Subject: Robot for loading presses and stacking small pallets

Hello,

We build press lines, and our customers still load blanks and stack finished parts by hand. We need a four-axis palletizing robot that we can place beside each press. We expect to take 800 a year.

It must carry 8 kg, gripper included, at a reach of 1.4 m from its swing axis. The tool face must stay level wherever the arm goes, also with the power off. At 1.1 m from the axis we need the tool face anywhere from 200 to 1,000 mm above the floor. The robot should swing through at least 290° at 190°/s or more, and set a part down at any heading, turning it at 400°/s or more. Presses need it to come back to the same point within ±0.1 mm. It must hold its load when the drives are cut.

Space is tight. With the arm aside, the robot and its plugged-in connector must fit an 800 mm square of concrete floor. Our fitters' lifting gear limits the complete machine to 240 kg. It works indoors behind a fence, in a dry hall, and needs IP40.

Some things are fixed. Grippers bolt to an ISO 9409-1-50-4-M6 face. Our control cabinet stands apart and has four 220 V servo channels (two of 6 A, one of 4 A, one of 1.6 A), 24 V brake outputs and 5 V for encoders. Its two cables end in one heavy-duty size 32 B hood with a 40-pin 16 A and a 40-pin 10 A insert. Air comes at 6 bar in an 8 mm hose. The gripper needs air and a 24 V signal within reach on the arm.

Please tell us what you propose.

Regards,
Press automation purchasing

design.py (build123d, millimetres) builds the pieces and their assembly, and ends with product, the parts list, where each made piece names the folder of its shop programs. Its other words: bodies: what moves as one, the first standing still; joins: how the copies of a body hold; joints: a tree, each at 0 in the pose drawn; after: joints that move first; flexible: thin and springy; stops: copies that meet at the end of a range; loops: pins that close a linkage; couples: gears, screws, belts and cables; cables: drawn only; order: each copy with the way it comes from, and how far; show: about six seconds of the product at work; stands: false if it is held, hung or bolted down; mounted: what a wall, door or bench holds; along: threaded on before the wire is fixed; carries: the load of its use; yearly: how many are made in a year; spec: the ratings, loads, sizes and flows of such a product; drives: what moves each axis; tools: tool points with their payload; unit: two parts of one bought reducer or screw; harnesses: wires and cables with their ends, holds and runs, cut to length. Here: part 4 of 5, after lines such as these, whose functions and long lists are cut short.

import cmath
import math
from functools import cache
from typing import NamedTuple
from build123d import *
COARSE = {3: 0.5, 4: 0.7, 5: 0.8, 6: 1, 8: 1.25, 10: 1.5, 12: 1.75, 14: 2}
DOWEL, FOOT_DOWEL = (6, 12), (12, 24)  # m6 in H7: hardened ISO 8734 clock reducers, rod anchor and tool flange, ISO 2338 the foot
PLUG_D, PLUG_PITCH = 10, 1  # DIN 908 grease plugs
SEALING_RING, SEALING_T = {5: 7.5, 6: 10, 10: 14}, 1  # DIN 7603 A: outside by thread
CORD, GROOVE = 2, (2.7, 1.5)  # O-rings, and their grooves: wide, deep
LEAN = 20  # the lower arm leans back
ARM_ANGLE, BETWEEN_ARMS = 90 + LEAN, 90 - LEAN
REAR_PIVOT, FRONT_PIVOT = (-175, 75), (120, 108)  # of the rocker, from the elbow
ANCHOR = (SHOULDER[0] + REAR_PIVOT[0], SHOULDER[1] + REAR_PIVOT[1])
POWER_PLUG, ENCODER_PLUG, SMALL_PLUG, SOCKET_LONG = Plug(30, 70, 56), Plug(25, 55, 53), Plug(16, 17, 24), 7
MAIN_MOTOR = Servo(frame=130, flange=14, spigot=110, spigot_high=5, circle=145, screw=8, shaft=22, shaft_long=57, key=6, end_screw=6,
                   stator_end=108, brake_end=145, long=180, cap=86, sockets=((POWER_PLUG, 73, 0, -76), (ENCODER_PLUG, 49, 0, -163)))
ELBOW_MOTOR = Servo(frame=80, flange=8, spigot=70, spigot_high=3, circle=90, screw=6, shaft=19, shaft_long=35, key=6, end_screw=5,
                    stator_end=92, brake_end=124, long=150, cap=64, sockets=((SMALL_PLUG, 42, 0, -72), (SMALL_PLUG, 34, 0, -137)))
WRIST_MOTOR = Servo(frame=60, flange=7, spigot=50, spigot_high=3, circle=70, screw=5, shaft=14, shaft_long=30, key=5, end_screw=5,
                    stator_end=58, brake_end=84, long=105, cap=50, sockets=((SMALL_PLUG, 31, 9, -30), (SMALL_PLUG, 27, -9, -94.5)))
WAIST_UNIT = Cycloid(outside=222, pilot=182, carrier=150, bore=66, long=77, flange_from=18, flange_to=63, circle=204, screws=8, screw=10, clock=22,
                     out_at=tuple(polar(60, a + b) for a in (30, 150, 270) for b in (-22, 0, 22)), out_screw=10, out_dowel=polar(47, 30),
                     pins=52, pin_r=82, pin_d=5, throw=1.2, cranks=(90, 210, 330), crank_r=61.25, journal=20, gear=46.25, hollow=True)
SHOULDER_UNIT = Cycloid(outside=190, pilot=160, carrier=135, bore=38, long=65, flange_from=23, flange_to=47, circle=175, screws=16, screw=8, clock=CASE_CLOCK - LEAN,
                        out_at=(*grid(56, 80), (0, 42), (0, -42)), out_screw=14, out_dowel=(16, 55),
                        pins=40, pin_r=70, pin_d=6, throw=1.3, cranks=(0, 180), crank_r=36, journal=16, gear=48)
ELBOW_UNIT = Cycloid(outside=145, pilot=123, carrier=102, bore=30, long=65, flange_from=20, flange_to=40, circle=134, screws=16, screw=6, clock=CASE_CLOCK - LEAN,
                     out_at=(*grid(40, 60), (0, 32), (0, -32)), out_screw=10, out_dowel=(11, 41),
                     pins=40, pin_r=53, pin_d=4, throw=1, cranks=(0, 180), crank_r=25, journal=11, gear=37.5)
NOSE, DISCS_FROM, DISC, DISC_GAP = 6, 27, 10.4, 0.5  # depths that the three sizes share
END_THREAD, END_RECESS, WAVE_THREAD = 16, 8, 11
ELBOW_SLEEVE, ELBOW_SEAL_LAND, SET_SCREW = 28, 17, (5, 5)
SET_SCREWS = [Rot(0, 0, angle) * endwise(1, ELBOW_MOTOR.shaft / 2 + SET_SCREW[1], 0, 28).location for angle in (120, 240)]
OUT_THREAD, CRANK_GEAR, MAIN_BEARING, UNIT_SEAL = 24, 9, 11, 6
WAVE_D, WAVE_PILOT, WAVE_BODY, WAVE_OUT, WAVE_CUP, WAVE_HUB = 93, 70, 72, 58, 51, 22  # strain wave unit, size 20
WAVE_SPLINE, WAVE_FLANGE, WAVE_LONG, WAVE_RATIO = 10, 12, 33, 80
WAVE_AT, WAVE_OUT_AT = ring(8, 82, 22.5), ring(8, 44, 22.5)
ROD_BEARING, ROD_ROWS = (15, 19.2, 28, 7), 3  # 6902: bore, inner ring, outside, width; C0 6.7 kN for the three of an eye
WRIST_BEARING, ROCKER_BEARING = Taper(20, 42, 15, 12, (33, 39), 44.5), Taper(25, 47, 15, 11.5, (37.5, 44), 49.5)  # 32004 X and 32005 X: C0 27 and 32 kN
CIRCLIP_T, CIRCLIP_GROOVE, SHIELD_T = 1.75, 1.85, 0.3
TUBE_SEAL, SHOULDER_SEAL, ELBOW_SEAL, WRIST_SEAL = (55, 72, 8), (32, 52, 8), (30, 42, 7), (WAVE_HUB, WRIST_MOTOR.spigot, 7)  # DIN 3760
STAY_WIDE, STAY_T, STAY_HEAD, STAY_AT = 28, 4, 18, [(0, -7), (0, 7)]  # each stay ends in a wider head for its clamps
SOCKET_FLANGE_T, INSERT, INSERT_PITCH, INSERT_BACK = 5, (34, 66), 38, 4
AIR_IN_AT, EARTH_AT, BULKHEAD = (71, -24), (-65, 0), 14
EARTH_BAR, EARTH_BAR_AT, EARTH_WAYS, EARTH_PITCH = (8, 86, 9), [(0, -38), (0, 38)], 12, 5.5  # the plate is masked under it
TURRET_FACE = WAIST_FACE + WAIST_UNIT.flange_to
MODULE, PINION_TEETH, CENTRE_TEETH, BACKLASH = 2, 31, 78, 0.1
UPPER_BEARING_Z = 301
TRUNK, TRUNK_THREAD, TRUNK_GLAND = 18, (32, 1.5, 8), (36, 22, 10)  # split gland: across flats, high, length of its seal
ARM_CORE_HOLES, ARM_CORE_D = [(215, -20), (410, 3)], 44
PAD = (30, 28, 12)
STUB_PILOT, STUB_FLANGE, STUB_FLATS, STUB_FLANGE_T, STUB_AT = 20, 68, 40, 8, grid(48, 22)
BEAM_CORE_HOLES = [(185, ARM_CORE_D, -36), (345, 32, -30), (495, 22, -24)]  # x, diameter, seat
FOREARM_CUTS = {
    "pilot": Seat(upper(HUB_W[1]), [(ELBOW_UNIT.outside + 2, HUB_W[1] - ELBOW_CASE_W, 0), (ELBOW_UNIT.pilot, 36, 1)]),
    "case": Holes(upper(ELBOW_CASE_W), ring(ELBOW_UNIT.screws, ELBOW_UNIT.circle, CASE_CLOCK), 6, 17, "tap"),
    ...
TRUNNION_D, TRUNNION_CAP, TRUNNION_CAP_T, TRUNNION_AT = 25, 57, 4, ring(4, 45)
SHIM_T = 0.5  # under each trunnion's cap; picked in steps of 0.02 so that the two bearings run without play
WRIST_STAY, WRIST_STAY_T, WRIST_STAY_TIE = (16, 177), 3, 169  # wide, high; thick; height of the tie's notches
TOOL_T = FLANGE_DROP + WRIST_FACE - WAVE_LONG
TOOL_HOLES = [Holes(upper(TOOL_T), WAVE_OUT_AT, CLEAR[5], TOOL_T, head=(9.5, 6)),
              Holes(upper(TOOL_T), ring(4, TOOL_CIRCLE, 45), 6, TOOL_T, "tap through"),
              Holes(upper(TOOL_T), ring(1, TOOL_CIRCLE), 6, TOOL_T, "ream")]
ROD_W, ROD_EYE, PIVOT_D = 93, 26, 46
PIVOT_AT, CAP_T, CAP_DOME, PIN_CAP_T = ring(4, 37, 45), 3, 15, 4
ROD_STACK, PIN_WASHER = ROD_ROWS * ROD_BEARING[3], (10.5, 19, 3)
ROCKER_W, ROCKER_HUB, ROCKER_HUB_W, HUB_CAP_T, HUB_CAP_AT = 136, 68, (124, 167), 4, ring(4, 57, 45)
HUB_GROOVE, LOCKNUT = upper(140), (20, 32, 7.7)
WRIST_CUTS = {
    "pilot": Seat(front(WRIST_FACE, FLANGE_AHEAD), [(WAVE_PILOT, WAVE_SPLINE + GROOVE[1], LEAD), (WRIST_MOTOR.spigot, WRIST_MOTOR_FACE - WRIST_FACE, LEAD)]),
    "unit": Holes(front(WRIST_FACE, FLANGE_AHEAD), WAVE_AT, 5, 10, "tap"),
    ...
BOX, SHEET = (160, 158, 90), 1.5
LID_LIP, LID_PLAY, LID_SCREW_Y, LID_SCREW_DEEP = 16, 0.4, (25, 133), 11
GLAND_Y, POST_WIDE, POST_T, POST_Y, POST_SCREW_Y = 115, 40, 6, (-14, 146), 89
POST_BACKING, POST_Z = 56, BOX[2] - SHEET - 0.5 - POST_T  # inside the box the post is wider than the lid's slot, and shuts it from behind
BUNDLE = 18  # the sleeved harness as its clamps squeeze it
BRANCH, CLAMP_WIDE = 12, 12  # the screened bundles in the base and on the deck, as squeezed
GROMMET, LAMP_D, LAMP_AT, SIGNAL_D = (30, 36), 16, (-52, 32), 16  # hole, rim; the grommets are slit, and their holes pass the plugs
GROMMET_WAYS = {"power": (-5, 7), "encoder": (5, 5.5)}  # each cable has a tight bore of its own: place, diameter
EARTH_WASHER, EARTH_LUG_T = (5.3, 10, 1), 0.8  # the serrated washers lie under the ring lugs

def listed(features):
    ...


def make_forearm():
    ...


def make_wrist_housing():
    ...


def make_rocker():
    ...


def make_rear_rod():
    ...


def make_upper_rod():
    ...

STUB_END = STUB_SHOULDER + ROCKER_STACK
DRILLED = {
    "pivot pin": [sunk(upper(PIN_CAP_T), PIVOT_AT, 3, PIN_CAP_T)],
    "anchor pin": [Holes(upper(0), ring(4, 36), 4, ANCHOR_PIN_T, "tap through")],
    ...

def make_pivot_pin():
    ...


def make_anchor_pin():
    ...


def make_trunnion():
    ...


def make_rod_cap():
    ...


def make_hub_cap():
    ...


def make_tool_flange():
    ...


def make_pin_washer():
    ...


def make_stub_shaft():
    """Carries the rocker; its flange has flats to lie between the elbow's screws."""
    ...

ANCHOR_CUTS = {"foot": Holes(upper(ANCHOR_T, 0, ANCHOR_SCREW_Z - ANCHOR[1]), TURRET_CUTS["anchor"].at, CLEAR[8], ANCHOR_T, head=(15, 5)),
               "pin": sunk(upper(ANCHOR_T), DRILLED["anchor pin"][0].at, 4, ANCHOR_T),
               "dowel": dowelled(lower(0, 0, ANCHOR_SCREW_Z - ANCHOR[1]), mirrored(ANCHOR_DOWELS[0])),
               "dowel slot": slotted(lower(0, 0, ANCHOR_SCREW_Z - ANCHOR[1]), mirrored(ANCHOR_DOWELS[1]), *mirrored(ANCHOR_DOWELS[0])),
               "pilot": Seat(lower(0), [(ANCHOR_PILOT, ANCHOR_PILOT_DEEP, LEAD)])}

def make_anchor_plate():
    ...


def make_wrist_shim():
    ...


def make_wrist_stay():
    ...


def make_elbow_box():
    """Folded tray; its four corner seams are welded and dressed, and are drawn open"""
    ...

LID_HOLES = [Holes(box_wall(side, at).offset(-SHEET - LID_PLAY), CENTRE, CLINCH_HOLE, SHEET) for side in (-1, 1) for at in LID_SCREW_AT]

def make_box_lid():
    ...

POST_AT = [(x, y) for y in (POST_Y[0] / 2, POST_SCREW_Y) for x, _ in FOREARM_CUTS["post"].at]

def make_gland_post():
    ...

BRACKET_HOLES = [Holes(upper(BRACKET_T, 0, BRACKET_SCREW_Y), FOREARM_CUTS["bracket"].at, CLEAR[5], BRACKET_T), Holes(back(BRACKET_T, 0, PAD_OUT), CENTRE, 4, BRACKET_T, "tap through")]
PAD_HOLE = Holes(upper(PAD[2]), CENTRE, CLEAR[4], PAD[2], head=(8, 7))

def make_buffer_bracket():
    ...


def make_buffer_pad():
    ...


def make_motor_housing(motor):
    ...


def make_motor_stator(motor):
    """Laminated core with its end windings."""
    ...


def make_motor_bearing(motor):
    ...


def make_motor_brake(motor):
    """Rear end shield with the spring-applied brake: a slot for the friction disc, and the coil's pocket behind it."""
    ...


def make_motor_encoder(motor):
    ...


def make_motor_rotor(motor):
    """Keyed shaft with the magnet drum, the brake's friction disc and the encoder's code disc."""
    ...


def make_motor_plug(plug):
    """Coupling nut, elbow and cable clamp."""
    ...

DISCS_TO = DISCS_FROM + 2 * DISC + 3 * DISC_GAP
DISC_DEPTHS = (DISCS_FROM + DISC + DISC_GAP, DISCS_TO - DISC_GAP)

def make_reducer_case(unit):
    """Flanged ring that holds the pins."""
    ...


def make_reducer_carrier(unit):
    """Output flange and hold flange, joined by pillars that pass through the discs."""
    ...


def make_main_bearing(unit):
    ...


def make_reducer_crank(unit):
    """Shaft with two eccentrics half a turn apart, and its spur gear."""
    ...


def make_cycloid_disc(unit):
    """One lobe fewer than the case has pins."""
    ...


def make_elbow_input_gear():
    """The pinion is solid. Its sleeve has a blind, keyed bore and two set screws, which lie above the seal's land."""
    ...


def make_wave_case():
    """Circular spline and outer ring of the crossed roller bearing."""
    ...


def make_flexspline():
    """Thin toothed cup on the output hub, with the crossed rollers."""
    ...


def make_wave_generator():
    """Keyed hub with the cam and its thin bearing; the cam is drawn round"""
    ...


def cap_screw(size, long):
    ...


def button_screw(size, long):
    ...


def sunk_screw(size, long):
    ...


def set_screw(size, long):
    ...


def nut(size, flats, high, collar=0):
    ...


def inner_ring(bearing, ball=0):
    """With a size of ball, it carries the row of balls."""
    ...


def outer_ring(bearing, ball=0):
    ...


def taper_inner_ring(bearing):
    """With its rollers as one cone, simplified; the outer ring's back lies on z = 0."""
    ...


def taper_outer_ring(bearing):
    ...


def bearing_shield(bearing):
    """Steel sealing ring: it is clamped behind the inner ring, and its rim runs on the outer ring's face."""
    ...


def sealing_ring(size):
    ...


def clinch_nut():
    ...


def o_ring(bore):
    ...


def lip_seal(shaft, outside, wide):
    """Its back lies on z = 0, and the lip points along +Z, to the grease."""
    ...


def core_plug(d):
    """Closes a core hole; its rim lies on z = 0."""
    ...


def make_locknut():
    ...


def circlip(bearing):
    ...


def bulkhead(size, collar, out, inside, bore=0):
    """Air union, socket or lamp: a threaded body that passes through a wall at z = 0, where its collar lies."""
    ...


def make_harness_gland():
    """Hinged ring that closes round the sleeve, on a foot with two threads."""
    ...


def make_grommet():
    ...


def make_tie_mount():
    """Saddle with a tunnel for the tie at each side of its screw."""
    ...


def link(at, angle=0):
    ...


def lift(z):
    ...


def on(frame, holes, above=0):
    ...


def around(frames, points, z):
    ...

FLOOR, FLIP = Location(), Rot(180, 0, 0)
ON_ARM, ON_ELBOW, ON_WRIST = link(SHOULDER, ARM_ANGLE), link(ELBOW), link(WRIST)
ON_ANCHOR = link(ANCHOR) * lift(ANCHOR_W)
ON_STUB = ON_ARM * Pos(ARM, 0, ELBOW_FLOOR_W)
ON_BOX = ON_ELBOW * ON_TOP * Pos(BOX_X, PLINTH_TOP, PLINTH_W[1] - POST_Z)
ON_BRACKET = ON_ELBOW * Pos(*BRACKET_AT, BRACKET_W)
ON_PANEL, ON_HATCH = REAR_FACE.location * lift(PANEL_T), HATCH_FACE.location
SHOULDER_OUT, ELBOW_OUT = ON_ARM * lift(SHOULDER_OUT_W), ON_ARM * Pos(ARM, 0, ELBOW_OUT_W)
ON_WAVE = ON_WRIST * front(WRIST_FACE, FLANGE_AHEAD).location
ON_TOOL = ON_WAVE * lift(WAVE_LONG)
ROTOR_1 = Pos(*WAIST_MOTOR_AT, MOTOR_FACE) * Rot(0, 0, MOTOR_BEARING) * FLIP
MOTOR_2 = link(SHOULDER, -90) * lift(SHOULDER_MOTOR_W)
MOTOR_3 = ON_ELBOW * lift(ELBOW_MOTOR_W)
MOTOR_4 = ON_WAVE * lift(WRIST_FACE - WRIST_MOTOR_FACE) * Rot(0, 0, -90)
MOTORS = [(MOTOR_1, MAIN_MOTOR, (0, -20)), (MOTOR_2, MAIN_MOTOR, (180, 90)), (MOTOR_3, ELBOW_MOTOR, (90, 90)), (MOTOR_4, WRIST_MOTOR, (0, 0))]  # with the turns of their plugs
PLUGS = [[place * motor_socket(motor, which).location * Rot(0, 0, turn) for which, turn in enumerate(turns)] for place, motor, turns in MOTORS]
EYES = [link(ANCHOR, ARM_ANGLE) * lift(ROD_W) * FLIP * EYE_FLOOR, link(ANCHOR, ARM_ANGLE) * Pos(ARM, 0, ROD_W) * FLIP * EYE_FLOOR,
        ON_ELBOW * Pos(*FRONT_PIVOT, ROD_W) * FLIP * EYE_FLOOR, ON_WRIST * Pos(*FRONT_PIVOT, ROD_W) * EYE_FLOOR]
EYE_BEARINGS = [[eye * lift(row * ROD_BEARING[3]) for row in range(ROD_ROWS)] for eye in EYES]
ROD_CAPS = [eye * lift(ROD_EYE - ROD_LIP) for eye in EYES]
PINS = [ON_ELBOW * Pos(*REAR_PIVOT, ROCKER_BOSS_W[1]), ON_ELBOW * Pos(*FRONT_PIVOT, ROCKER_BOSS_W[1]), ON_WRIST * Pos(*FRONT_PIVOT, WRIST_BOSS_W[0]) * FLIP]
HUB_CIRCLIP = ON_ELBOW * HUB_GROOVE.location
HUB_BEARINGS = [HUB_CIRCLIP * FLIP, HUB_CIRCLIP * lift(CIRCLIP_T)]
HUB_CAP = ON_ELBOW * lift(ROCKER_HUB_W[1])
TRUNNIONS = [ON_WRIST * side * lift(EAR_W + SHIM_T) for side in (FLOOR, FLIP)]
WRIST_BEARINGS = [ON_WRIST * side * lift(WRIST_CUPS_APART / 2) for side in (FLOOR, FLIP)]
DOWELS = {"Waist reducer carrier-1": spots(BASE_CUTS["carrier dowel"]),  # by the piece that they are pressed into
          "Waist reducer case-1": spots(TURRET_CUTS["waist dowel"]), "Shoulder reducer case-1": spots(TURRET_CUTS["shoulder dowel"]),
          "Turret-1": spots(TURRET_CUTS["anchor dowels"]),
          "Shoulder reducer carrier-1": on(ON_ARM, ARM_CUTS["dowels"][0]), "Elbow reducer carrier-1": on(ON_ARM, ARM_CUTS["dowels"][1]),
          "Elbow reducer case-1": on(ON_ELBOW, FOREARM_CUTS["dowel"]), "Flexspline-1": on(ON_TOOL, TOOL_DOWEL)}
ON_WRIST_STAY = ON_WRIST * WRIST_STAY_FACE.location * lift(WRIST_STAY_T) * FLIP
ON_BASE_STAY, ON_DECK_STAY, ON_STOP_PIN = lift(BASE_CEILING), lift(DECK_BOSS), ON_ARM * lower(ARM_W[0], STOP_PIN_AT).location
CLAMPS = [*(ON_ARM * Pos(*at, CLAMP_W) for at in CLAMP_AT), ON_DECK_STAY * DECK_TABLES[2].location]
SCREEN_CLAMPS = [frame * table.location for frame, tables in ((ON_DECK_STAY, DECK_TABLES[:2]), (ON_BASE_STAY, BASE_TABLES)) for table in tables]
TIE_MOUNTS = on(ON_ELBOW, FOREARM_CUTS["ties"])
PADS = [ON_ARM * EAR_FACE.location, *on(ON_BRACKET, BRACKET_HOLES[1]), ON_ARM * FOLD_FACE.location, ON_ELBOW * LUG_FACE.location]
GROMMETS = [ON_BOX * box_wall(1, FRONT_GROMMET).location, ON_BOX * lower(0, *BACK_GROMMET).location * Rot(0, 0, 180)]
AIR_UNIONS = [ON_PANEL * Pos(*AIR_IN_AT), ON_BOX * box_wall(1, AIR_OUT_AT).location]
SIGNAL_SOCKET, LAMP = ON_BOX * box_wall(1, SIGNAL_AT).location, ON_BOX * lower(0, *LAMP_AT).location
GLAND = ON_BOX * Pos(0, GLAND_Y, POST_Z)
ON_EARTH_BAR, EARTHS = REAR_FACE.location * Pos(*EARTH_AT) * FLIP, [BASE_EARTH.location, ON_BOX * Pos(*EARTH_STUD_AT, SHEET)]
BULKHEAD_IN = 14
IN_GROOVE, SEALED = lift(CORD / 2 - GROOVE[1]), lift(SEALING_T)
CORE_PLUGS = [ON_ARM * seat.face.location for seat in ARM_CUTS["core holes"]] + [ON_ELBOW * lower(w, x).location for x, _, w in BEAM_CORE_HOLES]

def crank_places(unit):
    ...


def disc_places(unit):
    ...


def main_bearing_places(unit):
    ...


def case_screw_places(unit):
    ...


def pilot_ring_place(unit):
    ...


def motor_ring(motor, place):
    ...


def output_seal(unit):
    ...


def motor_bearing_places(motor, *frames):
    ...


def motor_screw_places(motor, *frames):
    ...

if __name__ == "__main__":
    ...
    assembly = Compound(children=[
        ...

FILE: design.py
        ELBOW_OUT * make_reducer_case(ELBOW_UNIT),  # Elbow reducer case-1
        ELBOW_OUT * make_reducer_carrier(ELBOW_UNIT),  # Elbow reducer carrier-1
        *[at * make_main_bearing(ELBOW_UNIT) for at in main_bearing_places(ELBOW_UNIT)],  # Elbow main bearing
        *[at * make_reducer_crank(ELBOW_UNIT) for at in crank_places(ELBOW_UNIT)],  # Elbow crankshaft
        *[at * make_cycloid_disc(ELBOW_UNIT) for at in disc_places(ELBOW_UNIT)],  # Elbow cycloid disc
        output_seal(ELBOW_UNIT),  # Elbow output seal-1
        pilot_ring_place(ELBOW_UNIT) * o_ring(ELBOW_UNIT.pilot - 2 * GROOVE[1]),  # Elbow O-ring-1
        *[at * cap_screw(6, 35) for at in case_screw_places(ELBOW_UNIT)],  # Elbow case screw
        MOTOR_3 * make_elbow_input_gear(),  # Elbow input gear-1
        *[MOTOR_3 * at * set_screw(*SET_SCREW) for at in SET_SCREWS],  # Elbow gear screw
        MOTOR_3 * lift(FOREARM_CUTS["spigot"].steps[1][1] - ELBOW_SEAL[2]) * lip_seal(*ELBOW_SEAL),  # Elbow input seal-1
        MOTOR_3 * make_motor_housing(ELBOW_MOTOR),  # Elbow motor housing-1
        MOTOR_3 * make_motor_stator(ELBOW_MOTOR),  # Elbow motor stator-1
        MOTOR_3 * make_motor_rotor(ELBOW_MOTOR),  # Elbow motor rotor-1
        *[at * make_motor_bearing(ELBOW_MOTOR) for at in motor_bearing_places(ELBOW_MOTOR, MOTOR_3)],  # Elbow motor bearing
        MOTOR_3 * make_motor_brake(ELBOW_MOTOR),  # Elbow motor brake-1
        MOTOR_3 * make_motor_encoder(ELBOW_MOTOR),  # Elbow motor encoder-1
        motor_ring(ELBOW_MOTOR, MOTOR_3),  # Elbow motor O-ring-1
        *[at * cap_screw(6, 18) for at in motor_screw_places(ELBOW_MOTOR, MOTOR_3)],  # Elbow motor screw
        *[plugs[0] * make_motor_plug(SMALL_PLUG) for plugs in PLUGS[2:]],  # Small power plug
        *[plugs[1] * make_motor_plug(SMALL_PLUG) for plugs in PLUGS[2:]],  # Small encoder plug
        ON_ELBOW * make_forearm(),  # Forearm-1
        *[at * core_plug(ARM_CORE_D) for at in CORE_PLUGS[:3]],  # Large core plug
        CORE_PLUGS[3] * core_plug(BEAM_CORE_HOLES[1][1]),  # Medium core plug-1
        CORE_PLUGS[4] * core_plug(BEAM_CORE_HOLES[2][1]),  # Small core plug-1
        ON_BRACKET * make_buffer_bracket(),  # Buffer bracket-1
        *[at * cap_screw(5, 20) for at in on(ON_BRACKET, BRACKET_HOLES[0])],  # Bracket screw
        *[at * make_buffer_pad() for at in PADS],  # Buffer pad
        *[at * lift(PAD[2] - PAD_HOLE.head[1]) * button_screw(4, 12) for at in PADS],  # Pad screw
        *[at * make_tie_mount() for at in TIE_MOUNTS],  # Tie mount
        *[at * lift(3) * button_screw(4, 12) for at in TIE_MOUNTS],  # Tie mount screw

        ON_BOX * make_elbow_box(),  # Elbow box-1
        *[at * button_screw(5, 10) for at in on(ON_ELBOW, FOREARM_CUTS["box"], SHEET)],  # Box screw
        ON_BOX * make_box_lid(),  # Box lid-1
        *[at * FLIP * clinch_nut() for hole in LID_HOLES for at in on(ON_BOX, hole, -SHEET)],  # Lid nut
        *[at * button_screw(3, 6) for hole in LID_HOLES for at in on(ON_BOX, hole, SHEET + LID_PLAY)],  # Lid screw
        ON_BOX * lift(POST_Z) * make_gland_post(),  # Gland post-1
        *[at * button_screw(4, 14) for at in around([ON_BOX], POST_AT, POST_Z + POST_T)],  # Post screw
        GLAND * make_harness_gland(),  # Harness gland-1
        *[at * make_grommet() for at in GROMMETS],  # Grommet
        SIGNAL_SOCKET * bulkhead(SIGNAL_D, 20, 13, BULKHEAD_IN),  # Gripper socket-1
        LAMP * bulkhead(LAMP_D, 22, 10, BULKHEAD_IN),  # Lamp-1
        *[at * lift(-SHEET - 3) * nut(SIGNAL_D, 19, 3) for at in (SIGNAL_SOCKET, LAMP)],  # Panel nut

        ON_WRIST * make_wrist_housing(),  # Wrist housing-1
        *[at * taper_inner_ring(WRIST_BEARING) for at in WRIST_BEARINGS],  # Wrist bearing inner ring
        *[at * taper_outer_ring(WRIST_BEARING) for at in WRIST_BEARINGS],  # Wrist bearing outer ring
        *[at * bearing_shield(WRIST_BEARING) for at in WRIST_BEARINGS],  # Wrist shield
        ON_WRIST_STAY * make_wrist_stay(),  # Wrist stay-1
        *[at * cap_screw(5, 12) for at in on(ON_WRIST, WRIST_CUTS["stay"], WRIST_STAY_T)],  # Wrist stay screw
        *[at * FLIP * circlip(WRIST_BEARING) for at in WRIST_BEARINGS],  # Circlip
        *[at * lift(-SHIM_T) * make_wrist_shim() for at in TRUNNIONS],  # Wrist shim
        *[at * make_trunnion() for at in TRUNNIONS],  # Trunnion
        *[at * sunk_screw(4, 12) for at in around(TRUNNIONS, TRUNNION_AT, TRUNNION_CAP_T)],  # Trunnion screw
        *[at * lift(TRUNNION_CAP_T - DRILLED["trunnion"][1].head[1]) * cap_screw(6, 10) for at in TRUNNIONS],  # Blanking screw
        ON_WAVE * make_wave_case(),  # Circular spline-1
        ON_WAVE * make_flexspline(),  # Flexspline-1
        MOTOR_4 * make_wave_generator(),  # Wave generator-1
        ON_WAVE * sealing_ring(5),  # Small gear washer-1
        ON_WAVE * SEALED * cap_screw(5, 30),  # Wave generator screw-1
        ON_WAVE * lift(-WAVE_SPLINE) * IN_GROOVE * o_ring(WAVE_PILOT - 2 * CORD),  # Wrist O-ring-1
        *[at * cap_screw(5, 20) for at in around([ON_WAVE], WAVE_AT, WAVE_FLANGE)],  # Wrist reducer screw
        MOTOR_4 * lift(24) * lip_seal(*WRIST_SEAL),  # Wrist input seal-1
        MOTOR_4 * make_motor_housing(WRIST_MOTOR),  # Wrist motor housing-1
        MOTOR_4 * make_motor_stator(WRIST_MOTOR),  # Wrist motor stator-1
        MOTOR_4 * make_motor_rotor(WRIST_MOTOR),  # Wrist motor rotor-1
        *[at * make_motor_bearing(WRIST_MOTOR) for at in motor_bearing_places(WRIST_MOTOR, MOTOR_4)],  # Wrist motor bearing
        MOTOR_4 * make_motor_brake(WRIST_MOTOR),  # Wrist motor brake-1
        MOTOR_4 * make_motor_encoder(WRIST_MOTOR),  # Wrist motor encoder-1
        *[at * cap_screw(5, 16) for at in motor_screw_places(WRIST_MOTOR, MOTOR_4)],  # Wrist motor screw
        ON_TOOL * make_tool_flange(),  # Tool flange-1
        *[at * cap_screw(5, 16) for at in on(ON_TOOL, TOOL_HOLES[0], -TOOL_HOLES[0].head[1])],  # Tool flange screw

        ON_ANCHOR * make_anchor_plate(),  # Anchor plate-1
        *[at * cap_screw(8, 16) for at in on(ON_ANCHOR, ANCHOR_CUTS["foot"], -ANCHOR_CUTS["foot"].head[1])],  # Anchor screw
        ON_ANCHOR * make_anchor_pin(),  # Anchor pin-1
        *[at * sunk_screw(4, 20) for at in on(ON_ANCHOR, ANCHOR_CUTS["pin"])],  # Anchor pin screw
        link(ANCHOR, ARM_ANGLE) * lift(ROD_W) * FLIP * make_rear_rod(),  # Rear rod-1
        ON_ELBOW * Pos(*FRONT_PIVOT, ROD_W) * make_upper_rod(),  # Upper rod-1
        *[at * inner_ring(ROD_BEARING) for at in listed(EYE_BEARINGS)],  # Rod bearing inner ring
        *[at * outer_ring(ROD_BEARING) for at in listed(EYE_BEARINGS)],  # Rod bearing outer ring
        *[at * lift(ROD_STACK) * make_pin_washer() for at in EYES],  # Pin washer
        *[at * lift(ROD_STACK + PIN_WASHER[2]) * nut(10, 16, 8.4, 3) for at in EYES],  # Pin nut
        *[at * make_rod_cap() for at in ROD_CAPS],  # Rod cap
        *[at * sunk_screw(3, 10) for at in around(ROD_CAPS, PIVOT_AT, CAP_T)],  # Rod cap screw
        *[at * make_pivot_pin() for at in PINS],  # Pivot pin
        *[at * sunk_screw(3, 10) for at in around(PINS, PIVOT_AT, PIN_CAP_T)],  # Pivot pin screw
        ON_STUB * make_stub_shaft(),  # Stub shaft-1
        *[at * cap_screw(6, 18) for at in around([ON_STUB], STUB_AT, STUB_FLANGE_T)],  # Stub screw
        ON_ELBOW * make_rocker(),  # Rocker-1
        *[at * taper_inner_ring(ROCKER_BEARING) for at in HUB_BEARINGS],  # Hub bearing inner ring
        *[at * taper_outer_ring(ROCKER_BEARING) for at in HUB_BEARINGS],  # Hub bearing outer ring
        HUB_CIRCLIP * circlip(ROCKER_BEARING),  # Hub circlip-1
        HUB_BEARINGS[0] * bearing_shield(ROCKER_BEARING),  # Hub shield-1
        ON_STUB * lift(STUB_END) * make_locknut(),  # Hub locknut-1
        HUB_CAP * make_hub_cap(),  # Hub cap-1
        *[at * sunk_screw(4, 12) for at in around([HUB_CAP], HUB_CAP_AT, HUB_CAP_T)],  # Hub cap screw
    ])

# ================================================================ the product
UP, DOWN, NEAR, FAR, REAR = [0, 0, 1], [0, 0, -1], [0, -1, 0], [0, 1, 0], [-1, 0, 0]
RED, BLACK, GREY, DARK, STEEL = "#d8162c paint", "black paint", "#6d7280 paint", "blackened steel", "steel"
BLACK_ZINC = "black zinc steel"


def point(frame, x=0, y=0, z=0):
    return [round(v, 3) for v in (frame * Pos(x, y, z)).position]


def way(frame, x=0, y=0, z=0):
    return [round(v, 5) for v in ((frame * Pos(x, y, z)).position - frame.position).normalized()]


def copies(piece, count, batch=0):
    return [f"{piece}-{batch * count + k + 1}" for k in range(count)]


def made(material, finish, *names):
    return {name: {"folder": name.lower().replace(" ", "_"), "material": material, "finish": finish} for name in names}


def thread(d, start, end, male=False, pitch=0):
    return {"male": male, "d": d, "pitch": pitch or COARSE[d], "from": list(start), "to": list(end)}


def axial(d, start, end, male=False, pitch=0):
    return [thread(d, (0, 0, start), (0, 0, end), male, pitch)]


def servo_pieces(name, motor, bought, grams):
    def part(share, finish, **more):
        return {"bought": bought, "grams": round(share * grams), "finish": finish, **more}
    sockets = [[thread(plug.d - 4, (x, y, z), (x + SOCKET_LONG, y, z), True, 1)] for plug, x, y, z in motor.sockets]
    return {f"{name} motor housing": part(0.22, BLACK, threads=sockets[0]), f"{name} motor stator": part(0.33, "copper"),
            f"{name} motor rotor": part(0.22, STEEL, threads=axial(motor.end_screw, motor.shaft_long, motor.shaft_long - END_THREAD)),
            f"{name} motor bearing": part(0.015, STEEL), f"{name} motor brake": part(0.16, BLACK), f"{name} motor encoder": part(0.04, BLACK, threads=sockets[1])}


def reducer_pieces(name, unit, bought, grams, **gear):
    def part(share, **more):
        return {"bought": bought, "grams": round(share * grams), "finish": STEEL, **more}
    return {f"{name} reducer case": part(0.33), f"{name} main bearing": part(0.03), f"{name} crankshaft": part(0.06 / len(unit.cranks)),
            f"{name} reducer carrier": part(0.35, threads=[thread(unit.out_screw, (x, y, 0), (x, y, -OUT_THREAD)) for x, y in unit.out_at]),
            f"{name} cycloid disc": part(0.09), f"{name} output seal": part(0.004, material="rubber NBR", finish="black rubber"),
            **({"Centre gear": part(0.14), "Gear bearing inner ring": part(0.003), "Gear bearing outer ring": part(0.006)} if unit.hollow else {f"{name} input gear": part(0.03, **gear)})}


def plug_piece(plug, bought, grams, finish):
    return {"bought": bought, "grams": grams, "finish": finish, "threads": axial(plug.d - 4, 0, SOCKET_LONG + 0.5, pitch=1)}


def servo_case(name, k=0):
    return [f"{name} motor {part}-{k + 1}" for part in ("housing", "stator", "brake", "encoder")] + copies(f"{name} motor bearing", 2, k)


def reducer_case(name):
    return [f"{name} reducer case-1", f"{name} output seal-1", *copies(f"{name} main bearing", 2)]


def reducer_works(name, unit):
    return copies(f"{name} crankshaft", len(unit.cranks)) + copies(f"{name} cycloid disc", 2)


def body_of(copy):
    return copy.lower().replace("-", " ")


def pin_side(k):
    """What turns with the pin in the k-th rod eye."""
    return [*copies("Rod bearing inner ring", ROD_ROWS, k), f"Pin washer-{k + 1}", f"Pin nut-{k + 1}"]


def eye_side(k):
    return [*copies("Rod bearing outer ring", ROD_ROWS, k), f"Rod cap-{k + 1}", *copies("Rod cap screw", 4, k)]


def plugged(*numbers):
    return [f"{piece}-{k}" for k in numbers for piece in ("Plug washer", "Grease plug")]


def face_rings(name):
    return [f"{name} face O-ring-1", *copies(f"{name} screw O-ring", 6)]


def dowels(*pressed_into):
    hosts = [name for name, places in DOWELS.items() for _ in places]
    return [f"Dowel-{k + 1}" for k, name in enumerate(hosts) if name in pressed_into]


def hinge(name, on_body, moves, frame, **more):
    return {"name": name, "type": "hinge", "on": on_body, "moves": moves, "at": point(frame), "axis": way(frame, z=1), **more}


def reducer_joints(name, unit, carrier):
    """The cranks turn in the carrier, and each disc rides on an eccentric of the first crank."""
    works, cranks = [body_of(copy) for copy in reducer_works(name, unit)], crank_places(unit)
    journals = [at * lift(-DISCS_TO - 5) for at in cranks]
    eccentrics = [cranks[0] * Pos(side * unit.throw, 0, DISC / 2 - depth) for side, depth in zip((1, -1), DISC_DEPTHS)]
    return [hinge(body, carrier if "crank" in body else works[0], body, at) for body, at in zip(works, journals + eccentrics)]


def reducer_couples(name, unit, sense, gear):
    """The gear turns each crank once for each pin of the case that the discs roll past."""
    return [{"follows": body_of(copy), "drive": name.lower(), "ratio": sense * unit.pins * (1 if "crank" in copy else -1),
             "between": [copy, gear if "crank" in copy else f"{name} reducer case-1"], "unit": True} for copy in reducer_works(name, unit)]


def put(what, direction=None, travel=60):
    step = {"put": [what] if isinstance(what, str) else what}
    return {**step, "from": direction, "travel": travel} if direction else step


def each(direction, *what, travel=60):
    return [put(item, direction, travel) for item in what]


def group(name, *steps):
    return {"group": name, "steps": list(steps)}


def rings(bearing, number):
    return [f"{bearing} bearing inner ring-{number}", f"{bearing} bearing outer ring-{number}"]


def reducer_steps(name, unit, behind, *more):
    """The dowels are pressed in on the bench, with the case's flange or the carrier backed from behind."""
    case, carrier = f"{name} reducer case-1", f"{name} reducer carrier-1"
    return [put([*reducer_case(name), carrier, *reducer_works(name, unit), *more]), put(dowels(carrier), [-v for v in behind]),
            *each(behind, dowels(case), f"{name} O-ring-1")]


def eye_steps(k):
    return each(way(EYES[k], z=1), *(rings("Rod", ROD_ROWS * k + row + 1) for row in range(ROD_ROWS)), travel=30)


def closing_steps(k):
    return each(way(EYES[k], z=1), f"Pin washer-{k + 1}", f"Pin nut-{k + 1}", f"Rod cap-{k + 1}", copies("Rod cap screw", 4, k), travel=20)


def plug_end(axis, which, motor_copy, plug_copy, by):
    plug, place = MOTORS[axis - 1][1].sockets[which][0], PLUGS[axis - 1][which]
    return {"on": motor_copy, "drawn": plug_copy, "by": by, "at": point(place, plug.drop, 0, plug.out), "out": way(place, x=1), "keyed": "insert keyway"}


def inner_end(copy, place, by):
    return {"on": copy, "by": by, "at": point(place, z=-BULKHEAD_IN), "out": way(place, z=-1)}


def insert_end(side, pins, amps):
    return {"on": "Base socket-1", "drawn": "Base socket-1", "by": f"heavy-duty {pins}", "amps": amps, "fitted_in_place": True,
            "at": point(ON_PANEL, side * INSERT_PITCH / 2, 0, -INSERT_BACK), "out": way(ON_PANEL, z=-1), "keyed": "unlike inserts"}


def earth_end(copy, place, out):
    return {"on": copy, "by": "ring M5", "at": point(place, z=EARTH_WASHER[2]), "out": out, "row": way(place, z=1)}


def jacket_end(place, bore):
    """The jackets begin on the deck stay's table, just before their clamp."""
    return {"by": "strip", "body": "turret", "at": point(place, -JACKET_LEAD, 0, bore / 2), "along": way(place, x=1), "pitch": 0.1}


def clamp_hold(copy, place, bore):
    return {"by": copy, "at": point(place, z=bore / 2), "along": way(place, x=1)}


def grommet_holds(k):
    return {f"{name} way": {"by": f"Grommet-{k + 1}", "at": point(GROMMETS[k], 0, y, -SHEET / 2), "along": way(GROMMETS[k], z=1)} for name, (y, _) in GROMMET_WAYS.items()}


def inline_end(name, side, other):
    """One half of a plug pair in the elbow box: the Arm harness's leaves to the rear (-1), its mate to the front (1)."""
    by, at = INLINE[name]
    return {"by": by, "body": "forearm", "at": point(ON_BOX, *at), "out": way(ON_BOX, x=side), "row": way(ON_BOX, y=1), "mates": f"{other}.{name}"}


def motor_cores(axis):
    """Net, colour and amps of each core."""
    amps = MOTOR_LEADS[axis][2]
    return [(f"U{axis}", "brown", amps), (f"V{axis}", "black", amps), (f"W{axis}", "grey", amps),
            (f"BRAKE+{axis}", "red", 0.8), (f"BRAKE-{axis}", "blue", 0.8), ("PE", "green-yellow", 0)]


def motor_cable(axis, start, end, first=1, screen=()):
    """Its screen ends all round, under a clamp or on a plug's shell; an inline plug passes it on by a pin, and screen names the pins at both ends."""
    mm2, d, _ = MOTOR_LEADS[axis]
    cores = [[net, str(first + k), str(k + 1), colour, amps] for k, (net, colour, amps) in enumerate(motor_cores(axis))]
    return {"kind": f"6x{mm2} screened PTFE robot cable", "d": d, "from": start, "to": end, "cores": cores + [["PE", *screen, "green", 0]] * bool(screen)}


def motor_tails(axis, end, first=1):
    """A motor cable's loose cores from the base to where its jacket begins: five from the power insert, and earth from the earth bar."""
    starts = [f"power.{5 * axis - 4 + k}" for k in range(5)] + [f"bar.{axis + 3}"]
    return [[net, start, f"{end}.{first + k}", f"{MOTOR_LEADS[axis][0]} mm2 {colour} PTFE flex", amps]
            for k, (start, (net, colour, amps)) in enumerate(zip(starts, motor_cores(axis)))]


def encoder_nets(axis):
    return ["+5V", "GND", "VBAT", "PE", f"DP{axis}", f"DN{axis}", "PE"]


def encoder_cores(axis):
    cores = zip(encoder_nets(axis), ("red", "black", "orange", "green", "blue", "violet", "green"), (0.15, 0.15, 0.01, 0, 0.01, 0.01, 0))
    return [[net, str(k + 1), str(k + 1), colour, amps] for k, (net, colour, amps) in enumerate(cores)]


def encoder_cables(axis, end):
    """Supply and data run in a thin cable each, with its own drain."""
    ends, cores = {"from": f"board {axis}", "to": end}, encoder_cores(axis)
    return [{"kind": "3xAWG24 screened ETFE robot cable", "d": 2.9, **ends, "cores": cores[:4]},
            {**DATA_PAIR, **ends, "cores": cores[4:]}]


def feedback_pair(axis):
    """An encoder's data lines and their screen, from the feedback insert to the board."""
    cores = [[net, str(3 * axis + k), str(3 * axis + k), colour, amps] for k, (net, _, _, colour, amps) in enumerate(encoder_cores(axis)[4:])]
    return {**DATA_PAIR, "from": "feedback", "to": "board 5", "cores": cores}


DATA_PAIR = {"kind": "2xAWG26 screened twisted-pair ETFE robot cable", "d": 2.7}
MAIN_SERVO = "AC servo motor 130 frame, 220 V 1.5 kW 4.8 N m 3000 rpm, with shaft seal, 24 V brake and absolute encoder that reports its temperature"
MOTOR_LEADS = {1: (1.5, 10, 6), 2: (1.5, 10, 6), 3: (0.75, 8, 4), 4: (0.5, 7, 1.6)}  # by axis: mm2, across, amps
FEEDBACK_NETS = ["+5V_IN", "GND", *(net for axis in (1, 2, 3, 4) for net in encoder_nets(axis)[4:])]
SIGNALS = [("+24V", "brown", 0.5), ("GRIP", "white", 0.3), ("0V", "blue", 0.5), ("VACUUM", "black", 0.01), ("PE", "green", 0), ("LAMP", "brown", 0.02), ("0V", "blue", 0.02)]
SIGNAL_CORES = [[net, str(31 + k), str(1 + k), colour, amps] for k, (net, colour, amps) in enumerate(SIGNALS)]
INLINE = {"wrist power": ("Mini-Fit 2x4", (-5, 26, 33)), "wrist encoder": ("Micro-Fit 2x4", (-5, 26, 46)), "signals": ("JST SM 7", (5, 84, 56))}  # in the box
FOREARM_PLUGS = ["Large core plug-3", "Medium core plug-1", "Small core plug-1"]
PAIR, JACKET_LEAD = 13, 15  # across the wrist's two cables; the jackets reach so far past the middle of their clamp
# Screws in reducers, motors and pivots are of class 12.9. Every screw in metal, but for those of the earthing, goes in with medium thread locker.
STANDARD_PARTS = {
    "ISO4762 M14x40": ["Foot screw", "Shoulder screw"], "ISO4762 M10x60": ["Waist case screw"], "ISO4762 M10x40": ["Waist carrier screw", "Elbow screw"],
    "ISO4762 M8x40": ["Shoulder case screw"], "ISO4762 M8x30": ["Waist motor screw"], "ISO4762 M8x25": ["Shoulder motor screw"], "ISO4762 M8x16": ["Anchor screw"],
    "ISO4762 M6x45": ["Shoulder gear screw"], "ISO4762 M6x35": ["Elbow case screw"], "ISO4762 M6x18": ["Elbow motor screw", "Stub screw"],
    "ISO4762 M6x10": ["Blanking screw"], "ISO4762 M5x30": ["Wave generator screw"], "ISO4762 M5x20": ["Wrist reducer screw", "Bracket screw"],
    "ISO4762 M5x16": ["Wrist motor screw", "Tool flange screw", "Connector plate screw"], "ISO4762 M5x12": ["Wrist stay screw", "Stay screw"], "ISO4762 M4x8": ["Screen clamp screw"],
    "ISO4762 M5x10": ["Socket screw", "Clamp screw", "Earth screw"], "ISO4762 M4x12": ["Tube screw"], "ISO4026 M5x5": ["Elbow gear screw"], "ISO7380 M6x12": ["Stop screw"],
    "ISO7380 M5x10": ["Box screw"], "ISO7380 M4x14": ["Post screw", "Earth bar screw"], "ISO7380 M4x12": ["Pad screw", "Tie mount screw"], "ISO7380 M4x8": ["Hatch screw"],
    "ISO7380 M3x6": ["Rating plate screw", "Board screw", "Lid screw"], "ISO10642 M6x30": ["Pinion screw"], "ISO10642 M4x20": ["Anchor pin screw"],
    "ISO10642 M4x12": ["Trunnion screw", "Hub cap screw"], "ISO10642 M3x10": ["Rod cap screw", "Pivot pin screw"],
    "ISO7089 M14": ["Foot washer"], "ISO7040 M10": ["Pin nut"], "STANDOFF M3x10": ["Standoff"], "CLINCH M3": ["Lid nut"],
    "ISO2338 12x24": ["Foot dowel"], "STUD M5x12": ["Earth stud"], "ISO7040 M5": ["Earth nut"],
    "BEARING 6902": ["Rod bearing inner ring", "Rod bearing outer ring"],
    "ORING 179x2": ["Waist O-ring"], "ORING 157x2": ["Shoulder O-ring"], "ORING 120x2": ["Elbow O-ring"], "ORING 116x2": ["Main motor O-ring"],
    "ORING 129x2": ["Shoulder face O-ring"], "ORING 96x2": ["Elbow face O-ring"], "ORING 74x2": ["Elbow motor O-ring"], "ORING 73x2": ["Waist face O-ring"],
    "ORING 66x2": ["Wrist O-ring"], "ORING 55x2": ["Tube O-ring"], "ORING 17x2": ["Shoulder screw O-ring"], "ORING 12x2": ["Elbow screw O-ring"],
}

product = {
    "name": "Four-axis palletizing robot, 8 kg",
    "yearly": 800,
    "pieces": {
        **made("cast iron", BLACK, "Base"),
        **made("ductile iron", RED, "Turret"),
        # The foundry heat-treats the A356 castings to T6 before they are milled.
        **made("aluminium A356", RED, "Lower arm", "Forearm", "Wrist housing"),
        **made("aluminium A356", BLACK, "Rocker", "Rear rod", "Upper rod"),
        **made("mild steel S235", BLACK, "Floor plate", "Connector plate", "Wrist stay"),
        # These stays and clamps carry the screens' current: they are zinc-plated, with a black passivation that conducts.
        **made("mild steel S235", BLACK_ZINC, "Base stay", "Deck stay"),
        **made("steel DC01", BLACK_ZINC, "Saddle clamp", "Screen clamp"),
        **made("mild steel S235", GREY, "Gland post"),
        **made("steel DC01", BLACK, "Battery hatch"),
        **made("steel DC01", GREY, "Elbow box", "Box lid"),
        **made("alloy steel 42CrMo4", DARK, "Pivot pin", "Anchor pin", "Stub shaft", "Trunnion"),
        **made("steel C45", DARK, "Tool flange", "Cable tube", "End washer", "Pin washer", "Shoulder spreader", "Elbow spreader", "Buffer bracket"),
        **made("stainless steel 304", STEEL, "Wrist shim"),
        **made("structural steel S355", DARK, "Anchor plate", "Stop pin"),
        **made("case-hardening steel 16MnCr5", STEEL, "Waist pinion"),
        **made("aluminium 6061-T6", "dark grey anodised", "Rod cap", "Hub cap"),
        **made("aluminium 5052-H32", "grey anodised", "Rating plate"),
        **made("TPU", "#d6d24a plastic", "Buffer pad", "Stop sleeve"),
        **made("FR4", "green", "Battery board"),
        **servo_pieces("Main", MAIN_MOTOR, MAIN_SERVO, 8500),
        "Dust cap": {"bought": MAIN_SERVO, "material": "PA6", "finish": "#55585e plastic", "grams": 6},
        **servo_pieces("Elbow", ELBOW_MOTOR, "AC servo motor 80 frame, 220 V 750 W 2.4 N m to 6000 rpm, with 24 V brake and absolute encoder that reports its temperature", 3200),
        **servo_pieces("Wrist", WRIST_MOTOR, "AC servo motor 60 frame, 220 V 200 W 0.64 N m to 6000 rpm, with 24 V brake and absolute encoder that reports its temperature", 1250),
        **reducer_pieces("Waist", WAIST_UNIT, "hollow cycloidal reducer 50C, ratio 32.54, 490 N m, with centre gear on two open 6813", 14600),
        **reducer_pieces("Shoulder", SHOULDER_UNIT, "cycloidal reducer 40E, ratio 81, 412 N m, with input gear", 9300),
        **reducer_pieces("Elbow", ELBOW_UNIT, "cycloidal reducer 20E, ratio 121, 167 N m, with input gear", 4700,
                         threads=[thread(SET_SCREW[0], point(at), point(at, z=-SET_SCREW[1])) for at in SET_SCREWS]),
        **{name: {"bought": "strain wave reducer unit size 20, ratio 80, 34 N m, with crossed roller bearing", "finish": STEEL, **more} for name, more in (
            ("Circular spline", {"grams": 560}), ("Wave generator", {"grams": 140}),
            ("Flexspline", {"grams": 280, "threads": [thread(5, (x, y, WAVE_LONG), (x, y, WAVE_LONG - WAVE_THREAD)) for x, y in WAVE_OUT_AT]}))},
        **{name: {"bought": standard, **({"finish": "zinc steel"} if standard.startswith("ISO") else {})} for standard, names in STANDARD_PARTS.items() for name in names},
        **{f"{name} seal": {"bought": "shaft seal DIN 3760 A {} x {} x {} NBR".format(*sizes), "material": "rubber NBR", "finish": "black rubber", "grams": 18}
           for name, sizes in (("Tube", TUBE_SEAL), ("Shoulder input", SHOULDER_SEAL), ("Elbow input", ELBOW_SEAL), ("Wrist input", WRIST_SEAL))},
        **{name: {"bought": f"copper washer DIN 7603 A {size} x {SEALING_RING[size]}", "material": "copper", "finish": "copper"}
           for name, size in (("Plug washer", PLUG_D), ("Shoulder gear washer", 6), ("Small gear washer", 5))},
        **{f"{name} bearing {part} ring": {"bought": f"tapered roller bearing {number}, {bearing.bore} x {bearing.outside} x {bearing.wide}", "finish": STEEL, "grams": round(share * grams)}
           for name, number, bearing, grams in (("Wrist", "32004 X", WRIST_BEARING, 98), ("Hub", "32005 X", ROCKER_BEARING, 112)) for part, share in (("inner", 0.62), ("outer", 0.38))},
        **{f"{name} shield": {"bought": f"Nilos ring {number} XAV", "finish": "zinc steel", "grams": 3} for name, number in (("Wrist", 32004), ("Hub", 32005))},
        "Wave washer": {"bought": "wave spring washer 77 x 84 x 0.7, 4.2 high, 120 N at 2", "material": "spring steel", "finish": DARK, "grams": 4.9, "flexible": True},
        "Dowel": {"bought": "hardened dowel pin ISO 8734 A, {} m6 x {}".format(*DOWEL), "material": "bearing steel 100Cr6", "finish": STEEL, "grams": 2.6},
        "Stop washer": {"bought": "large washer ISO 7094, 6.6 x 22 x 2", "finish": "zinc steel", "grams": 5},
        "Trunk gland": {"bought": "split cable gland M32x1.5 for 17 to 20.5 mm", "material": "PA6", "finish": "grey plastic", "grams": 20,
                        "threads": axial(TRUNK_THREAD[0], 0, -TRUNK_THREAD[2], True, TRUNK_THREAD[1])},
        "Tube bush": {"bought": "flanged plastic bush 40 x 44", "material": "PA6", "finish": "black plastic", "grams": 5},
        "Earth bar": {"bought": "brass earth bar, 12 ways for 4 mm2", "material": "brass", "finish": "brass", "grams": 45},
        "Earth washer": {"bought": "serrated lock washer DIN 6798 A 5.3", "finish": "zinc steel", "grams": 0.4},
        "Hub locknut": {"bought": "bearing locknut M20x1 with friction ring, 32 x 7.7", "finish": STEEL, "grams": 25, "threads": axial(LOCKNUT[0], 0, LOCKNUT[2], pitch=1)},
        **{name: {"bought": f"circlip DIN 472 {bearing.outside} x {CIRCLIP_T}", "material": "spring steel", "finish": DARK, "grams": 6, "flexible": True}
           for name, bearing in (("Circlip", WRIST_BEARING), ("Hub circlip", ROCKER_BEARING))},
        "Grease plug": {"bought": "screw plug DIN 908 M10x1", "finish": "zinc steel", "grams": 7, "threads": axial(PLUG_D, 0, -8, True, PLUG_PITCH)},
        "Floor anchor": {"bought": "wedge anchor M12 with nut and washer", "finish": "brass", "material": "steel", "grams": 58},
        "Base socket": {"bought": "heavy-duty bulkhead socket 32 B, 500 V, with 40-pin 16 A and 40-pin 10 A inserts and two latch clips", "finish": BLACK, "grams": 520},
        "Plug hood": {"bought": "heavy-duty plug hood 32 B with inserts and two M25 glands", "finish": BLACK, "grams": 620},
        "Power plug": plug_piece(POWER_PLUG, "angled plug MS3108 20-15, 7 pins, 500 V 23 A", 110, "#33381f paint"),
        "Encoder plug": plug_piece(ENCODER_PLUG, "angled plug MS3108 16S-1, 7 pins", 70, "#33381f paint"),
        "Small power plug": plug_piece(SMALL_PLUG, "angled plug M12 power, 6 pins, 630 V 8 A", 20, "black plastic"),
        "Small encoder plug": plug_piece(SMALL_PLUG, "angled plug M12, 8 pins, screened", 20, "black plastic"),
        "Air union": {"bought": "push-in bulkhead union M14x1 for 8 mm hose", "finish": "brass", "grams": 20, "threads": axial(BULKHEAD, 0, -BULKHEAD_IN, True, 1)},
        "Air union nut": {"bought": "bulkhead nut M14x1", "finish": "brass", "grams": 2, "threads": axial(BULKHEAD, 0, 4, pitch=1)},
        "Gripper socket": {"bought": "panel socket GX16, 5 pins, 24 V", "finish": "zinc steel", "grams": 20, "threads": axial(SIGNAL_D, 0, -BULKHEAD_IN, True, 1)},
        "Lamp": {"bought": "LED pilot lamp 16 mm, 24 V 0.5 W", "finish": "red plastic", "grams": 10, "threads": axial(LAMP_D, 0, -BULKHEAD_IN, True, 1)},
        "Panel nut": {"bought": "panel nut M16x1", "finish": "zinc steel", "grams": 3, "threads": axial(SIGNAL_D, 0, 3, pitch=1)},
        "Harness gland": {"bought": "hinged cable clamp for a 20 mm sleeve, with foot", "material": "PA6", "finish": "black plastic", "grams": 32,
                          "threads": [thread(4, (x, y - GLAND_Y, 0), (x, y - GLAND_Y, -9)) for x, y in POST_AT[2:]]},
        **{f"{size} core plug": {"bought": f"push-in blanking plug for a {d} mm hole", "material": "TPE", "finish": "black rubber"}
           for size, (_, d, _) in zip(("Large", "Medium", "Small"), BEAM_CORE_HOLES)},
        "Grommet": {"bought": "slit two-cable sealing grommet for a 30 hole in 1.5 sheet, bores 7 and 5.5", "material": "rubber", "finish": "black rubber", "grams": 6},
        "Tie mount": {"bought": "screw-down cable tie mount 22 x 15", "material": "PA6", "finish": "white plastic", "grams": 2},
    },
    "bodies": {
        "base": ["Base-1"],
        "turret": ["Turret-1", *reducer_case("Waist"), "Waist O-ring-1", *copies("Waist case screw", 8), "Gear bearing outer ring-2", "Tube seal-1",
                   *plugged(1, 3), *servo_case("Main", 0), *servo_case("Main", 1), *copies("Main motor O-ring", 2), *copies("Waist motor screw", 4),
                   *copies("Shoulder motor screw", 4), *copies("Power plug", 2), *copies("Encoder plug", 2), *reducer_case("Shoulder"), "Shoulder O-ring-1",
                   *copies("Shoulder case screw", 16), "Shoulder input seal-1", "Deck stay-1", *copies("Stay screw", 5)[2:], "Trunk gland-1", "Wave washer-1",
                   *copies("Screen clamp", 2), *copies("Screen clamp screw", 4), "Saddle clamp-3", *copies("Clamp screw", 2, 2),
                   "Anchor plate-1", *copies("Anchor screw", 4), "Anchor pin-1", *copies("Anchor pin screw", 4), *pin_side(0), "Dust cap-1",
                   *dowels("Turret-1", "Waist reducer case-1", "Shoulder reducer case-1")],
        "lower arm": ["Lower arm-1", "Shoulder reducer carrier-1", "Elbow reducer carrier-1", *copies("Shoulder spreader", 2), *copies("Shoulder screw", 6),
                      *copies("Elbow spreader", 2), *copies("Elbow screw", 6), *plugged(4, 5), *copies("Saddle clamp", 2), *copies("Clamp screw", 4),
                      "Buffer pad-1", "Pad screw-1", "Stub shaft-1", *copies("Stub screw", 4), *copies("Hub bearing inner ring", 2), "Hub shield-1", "Hub locknut-1",
                      "Stop pin-1", "Stop sleeve-1", *copies("Stop washer", 2), *copies("Stop screw", 2),
                      *copies("Large core plug", 2), *face_rings("Shoulder"), *face_rings("Elbow"), "Buffer pad-3", "Pad screw-3",
                      *dowels("Shoulder reducer carrier-1", "Elbow reducer carrier-1")],
        "forearm": ["Forearm-1", *reducer_case("Elbow"), "Elbow O-ring-1", *copies("Elbow case screw", 16), "Elbow input seal-1", *servo_case("Elbow"),
                    "Elbow motor O-ring-1", *copies("Elbow motor screw", 4), "Small power plug-1", "Small encoder plug-1", *plugged(6), "Buffer bracket-1",
                    *copies("Bracket screw", 2), "Buffer pad-2", "Pad screw-2", *copies("Tie mount", 4), *copies("Tie mount screw", 4), "Elbow box-1",
                    *copies("Box screw", 4), "Box lid-1", *copies("Lid screw", 4), "Gland post-1", *copies("Post screw", 4), "Harness gland-1", *copies("Grommet", 2),
                    "Air union-2", "Air union nut-1", "Gripper socket-1", "Lamp-1", *copies("Panel nut", 2), *copies("Wrist bearing outer ring", 2),
                    *copies("Circlip", 2), *FOREARM_PLUGS, *copies("Lid nut", 4), *dowels("Elbow reducer case-1"), "Earth stud-1", "Earth washer-2", "Earth nut-1"],
        "wrist": ["Wrist housing-1", *copies("Wrist bearing inner ring", 2), *copies("Trunnion", 2), *copies("Trunnion screw", 8), *copies("Blanking screw", 2),
                  "Circular spline-1", *copies("Wrist reducer screw", 8), "Wrist input seal-1", *servo_case("Wrist"), *copies("Wrist motor screw", 4),
                  "Small power plug-2", "Small encoder plug-2", "Pivot pin-3", *copies("Pivot pin screw", 4, 2), *pin_side(3), "Wrist O-ring-1", *copies("Wrist shim", 2),
                  *copies("Wrist shield", 2), "Wrist stay-1", *copies("Wrist stay screw", 2)],
        "flange": ["Tool flange-1", "Flexspline-1", *copies("Tool flange screw", 8), *dowels("Flexspline-1")],
        "rocker": ["Rocker-1", *copies("Hub bearing outer ring", 2), "Hub circlip-1", "Hub cap-1", *copies("Hub cap screw", 4), *copies("Pivot pin", 2),
                   *copies("Pivot pin screw", 8), *pin_side(1), *pin_side(2), "Buffer pad-4", "Pad screw-4"],
        "rear rod": ["Rear rod-1", *eye_side(0), *eye_side(1)],
        "upper rod": ["Upper rod-1", *eye_side(2), *eye_side(3)],
        "centre gear": ["Centre gear-1", *copies("Gear bearing inner ring", 2)],
        "waist rotor": ["Main motor rotor-1", "Waist pinion-1", "End washer-1", "Pinion screw-1"],
        "shoulder rotor": ["Main motor rotor-2", "Shoulder input gear-1", "Shoulder gear washer-1", "Shoulder gear screw-1"],
        "elbow rotor": ["Elbow motor rotor-1", "Elbow input gear-1", *copies("Elbow gear screw", 2)],
        "flange rotor": ["Wrist motor rotor-1", "Wave generator-1", "Small gear washer-1", "Wave generator screw-1"],
        **{body_of(copy): [copy] for name, unit in (("Waist", WAIST_UNIT), ("Shoulder", SHOULDER_UNIT), ("Elbow", ELBOW_UNIT)) for copy in reducer_works(name, unit)},
    },
    "joins": [
        *([copy, "Battery hatch-1", "press"] for copy in copies("Standoff", 4)),
        *([copy, "Box lid-1", "press"] for copy in copies("Lid nut", 4)),
        *([copy, rod, "press"] for k, rod in enumerate(("Rear rod-1", "Upper rod-1")) for copy in copies("Rod bearing outer ring", 2 * ROD_ROWS, k)),
        *([copy, "Rocker-1", "press"] for copy in copies("Hub bearing outer ring", 2)),
        *([copy, "Forearm-1", "press"] for copy in copies("Wrist bearing outer ring", 2)),
        *([copy, "Lower arm-1", "press"] for copy in copies("Large core plug", 2)),
        *([copy, "Forearm-1", "press"] for copy in FOREARM_PLUGS),
        *([copy, host, "press"] for host in DOWELS for copy in dowels(host)),
        *([copy, "Floor plate-1", "press"] for copy in copies("Foot dowel", 2)),
        *([copy, "Cable tube-1", "press"] for copy in copies("Tube bush", 2)),
        ["Earth stud-1", "Elbow box-1", "press"], ["Stop sleeve-1", "Stop pin-1", "press"],
        ["Tube seal-1", "Turret-1", "press"], ["Shoulder input seal-1", "Turret-1", "press"],
        ["Elbow input seal-1", "Forearm-1", "press"], ["Wrist input seal-1", "Wrist housing-1", "press"],
        ["Plug hood-1", "Base socket-1", "snap"],  # the socket's two levers lock over centre on the hood
    ],
    # The controller keeps the forearm between 75 degrees down and 30 up, the arms 60 to 165 degrees apart and the tool off the floor, and brakes
    # each axis before these limits. The stops bear an axis that is jogged past them at its drive's peak torque: the arms at 57 and 167 degrees apart
    # (pads 3 and 1), the forearm at 32 up (pad 2) and 77 down (pad 4), the shoulder on its sleeved pin, and the waist, which cannot sink, on its cast lug.
    # The arm is slung before a brake is released, and is checked and zeroed again after a run onto a stop at speed.
    "joints": [
        hinge("waist", "base", "turret", lift(TURRET_FACE), range=[-160, 160]),
        hinge("shoulder", "turret", "lower arm", SHOULDER_OUT * FLIP, range=[LEAN - 25, LEAN + 70], after={"elbow": 20}),
        hinge("elbow", "lower arm", "forearm", ELBOW_OUT, range=[60 - BETWEEN_ARMS, 165 - BETWEEN_ARMS], after={"shoulder": LEAN + 45}),
        hinge("wrist", "forearm", "wrist", ON_WRIST),
        hinge("flange", "wrist", "flange", ON_TOOL, range=[-360, 360]),
        hinge("rocker", "lower arm", "rocker", HUB_BEARINGS[1]),
        hinge("rear rod", "turret", "rear rod", EYE_BEARINGS[0][-1]),
        hinge("upper rod", "rocker", "upper rod", EYE_BEARINGS[2][-1]),
        hinge("centre gear", "turret", "centre gear", lift(UPPER_BEARING_Z)),
        hinge("waist rotor", "turret", "waist rotor", ROTOR_1 * FLIP),
        hinge("shoulder rotor", "turret", "shoulder rotor", MOTOR_2 * FLIP),
        hinge("elbow rotor", "forearm", "elbow rotor", MOTOR_3),
        hinge("flange rotor", "wrist", "flange rotor", MOTOR_4),
        *reducer_joints("Waist", WAIST_UNIT, "base"), *reducer_joints("Shoulder", SHOULDER_UNIT, "lower arm"), *reducer_joints("Elbow", ELBOW_UNIT, "lower arm"),
    ],
    "stops": [{"joint": joint, "at": at, "between": between} for joint, places, between in (
        ("waist", (-164.9, 164.9), ["Turret-1", "Base-1"]), ("shoulder", (-9.5, 91), ["Stop sleeve-1", "Turret-1"]),
        ("elbow", (-13.2,), ["Forearm-1", "Buffer pad-3"]), ("elbow", (96.6,), ["Forearm-1", "Buffer pad-1"])) for at in places],
    "loops": [{"between": ["rear rod", "rocker"], "at": point(EYE_BEARINGS[1][-1]), "axis": FAR},
              {"between": ["upper rod", "wrist"], "at": point(EYE_BEARINGS[3][-1]), "axis": FAR}],
    "couples": [
        {"follows": "centre gear", "drive": "waist", "ratio": -32.54, "between": ["Centre gear-1", "Waist crankshaft-1"], "unit": True},
        {"follows": "waist rotor", "drive": "centre gear", "ratio": -CENTRE_TEETH / PINION_TEETH, "between": ["Waist pinion-1", "Centre gear-1"]},
        {"follows": "shoulder rotor", "drive": "shoulder", "ratio": 81, "between": ["Shoulder input gear-1", "Shoulder crankshaft-1"], "unit": True},
        {"follows": "elbow rotor", "drive": "elbow", "ratio": -121, "between": ["Elbow input gear-1", "Elbow crankshaft-1"], "unit": True},
        {"follows": "flange rotor", "drive": "flange", "ratio": -WAVE_RATIO, "between": ["Wave generator-1", "Flexspline-1"], "unit": True},
        *reducer_couples("Waist", WAIST_UNIT, -1, "Centre gear-1"), *reducer_couples("Shoulder", SHOULDER_UNIT, 1, "Shoulder input gear-1"),
        *reducer_couples("Elbow", ELBOW_UNIT, 1, "Elbow input gear-1"),
    ],
    "drives": [
        {"joint": "waist", "by": ["Main motor stator-1", "Main motor rotor-1"], "rated": 310, "peak": 930, "speed": 219, "brake": True},
        {"joint": "shoulder", "by": ["Main motor stator-2", "Main motor rotor-2"], "rated": 330, "peak": 980, "speed": 222, "brake": True},
        {"joint": "elbow", "by": ["Elbow motor stator-1", "Elbow motor rotor-1"], "rated": 167, "peak": 412, "speed": 273, "brake": True},
        {"joint": "flange", "by": ["Wrist motor stator-1", "Wrist motor rotor-1"], "rated": 34, "peak": 74, "speed": 450, "brake": True},
    ],
    "tools": [{"on": "Tool flange-1", "at": point(ON_TOOL, z=TOOL_T), "payload_kg": 8}],
    "carries": [{"on": ["Tool flange-1"], "newtons": 80}],
    # All rails come from the cabinet, which also holds the stop button and the safety relays that cut the drives, through the base socket.
    #   220 V three-phase, one servo channel an axis: 6 A (18 peak) to motors 1 and 2, 4 A (12) to motor 3, 1.6 A (5) to motor 4; a screened cable each.
    #   24 V, one brake output an axis, 0.8 A at most: two more cores of each motor cable. The power insert carries nothing else.
    #   5 V 0.6 A and four RS-485 pairs, which also carry each motor's temperature: feedback insert, battery board, and screened cables to each encoder.
    #   3.6 V from the board's lithium cell keeps the encoders' turn counts.
    #   24 V 0.5 A with one input and one output to the gripper socket, 24 V 20 mA to the drives-on lamp: feedback insert and screened cables.
    #   Earth comes from the socket's leading contact to the earth bar, and from there to base, elbow box and motors.
    #   Air at 6 bar goes to the elbow box.
    # The waist twists the trunk by up to 600 degrees a metre where it lies on the axis. So no lead there is more than 3 mm across: the motor cables'
    # jackets end under the deck stay's clamps, and their cores go on loose and greased in a wide copper braid, apart from the signal cables.
    # That braid is their screen: it is clamped all round on the base stay, and above the gland its three tails lie under the deck stay's clamps with the cables'
    # turned-back screens. The air hose lies beside both bundles, untied, and twists over its whole length.
    "harnesses": [
        {"name": "Arm", "after": "Small encoder plug-1",
         "ends": {
             "power": insert_end(1, 40, 16), "feedback": insert_end(-1, 40, 10),
             "socket earth": {"on": "Base socket-1", "by": "ferrule", "at": point(ON_PANEL, INSERT_PITCH / 2, INSERT[1] / 2 - 4, -INSERT_BACK), "out": way(ON_PANEL, z=-1)},
             "bar": {"on": "Earth bar-1", "by": "ferrule", "at": point(ON_EARTH_BAR, EARTH_BAR[0] / 2, 0, EARTH_BAR[2] / 2), "out": NEAR, "row": DOWN, "pitch": EARTH_PITCH},
             "base earth": earth_end("Earth screw-1", EARTHS[0], NEAR), "box earth": earth_end("Earth stud-1", EARTHS[1], way(ON_BOX, x=1)),
             **{f"board {k}": {"board": "Battery board-1", "ref": f"J{k}", "keyed": "numbered sleeves"} for k in (1, 2, 3, 4, 5)},
             **{f"jacket {k}": jacket_end(SCREEN_CLAMPS[k - 1], BRANCH) for k in (1, 2)}, "jackets": jacket_end(CLAMPS[2], BUNDLE),
             **{f"motor {k}": plug_end(k, 0, f"Main motor housing-{k}", f"Power plug-{k}", "M23 7") for k in (1, 2)},
             **{f"encoder {k}": plug_end(k, 1, f"Main motor encoder-{k}", f"Encoder plug-{k}", "M17 7") for k in (1, 2)},
             "motor 3": plug_end(3, 0, "Elbow motor housing-1", "Small power plug-1", "M12 power 6"),
             "encoder 3": plug_end(3, 1, "Elbow motor encoder-1", "Small encoder plug-1", "M12 8"),
             "air in": inner_end("Air union-1", AIR_UNIONS[0], "fitting"), "air out": inner_end("Air union-2", AIR_UNIONS[1], "fitting"),
             **{name: inline_end(name, -1, other) for name, other in zip(INLINE, ("Wrist", "Wrist", "Box"))}},
         "holds": {
             **{name: clamp_hold(f"Screen clamp-{k + 1}", SCREEN_CLAMPS[k], BRANCH) for k, name in enumerate(("branch 1", "branch 2", "power clamp", "signal clamp"))},
             "deck": {"by": "Trunk gland-1", "at": point(ON_DECK_STAY, z=STAY_T + TRUNK_GLAND[1] - TRUNK_GLAND[2] / 2), "along": UP},
             **{f"clamp {k + 1}": clamp_hold(f"Saddle clamp-{k + 1}", at, BUNDLE) for k, at in enumerate(CLAMPS)},
             "gland": {"by": "Harness gland-1", "at": point(GLAND, z=6), "along": FAR}, **grommet_holds(1)},
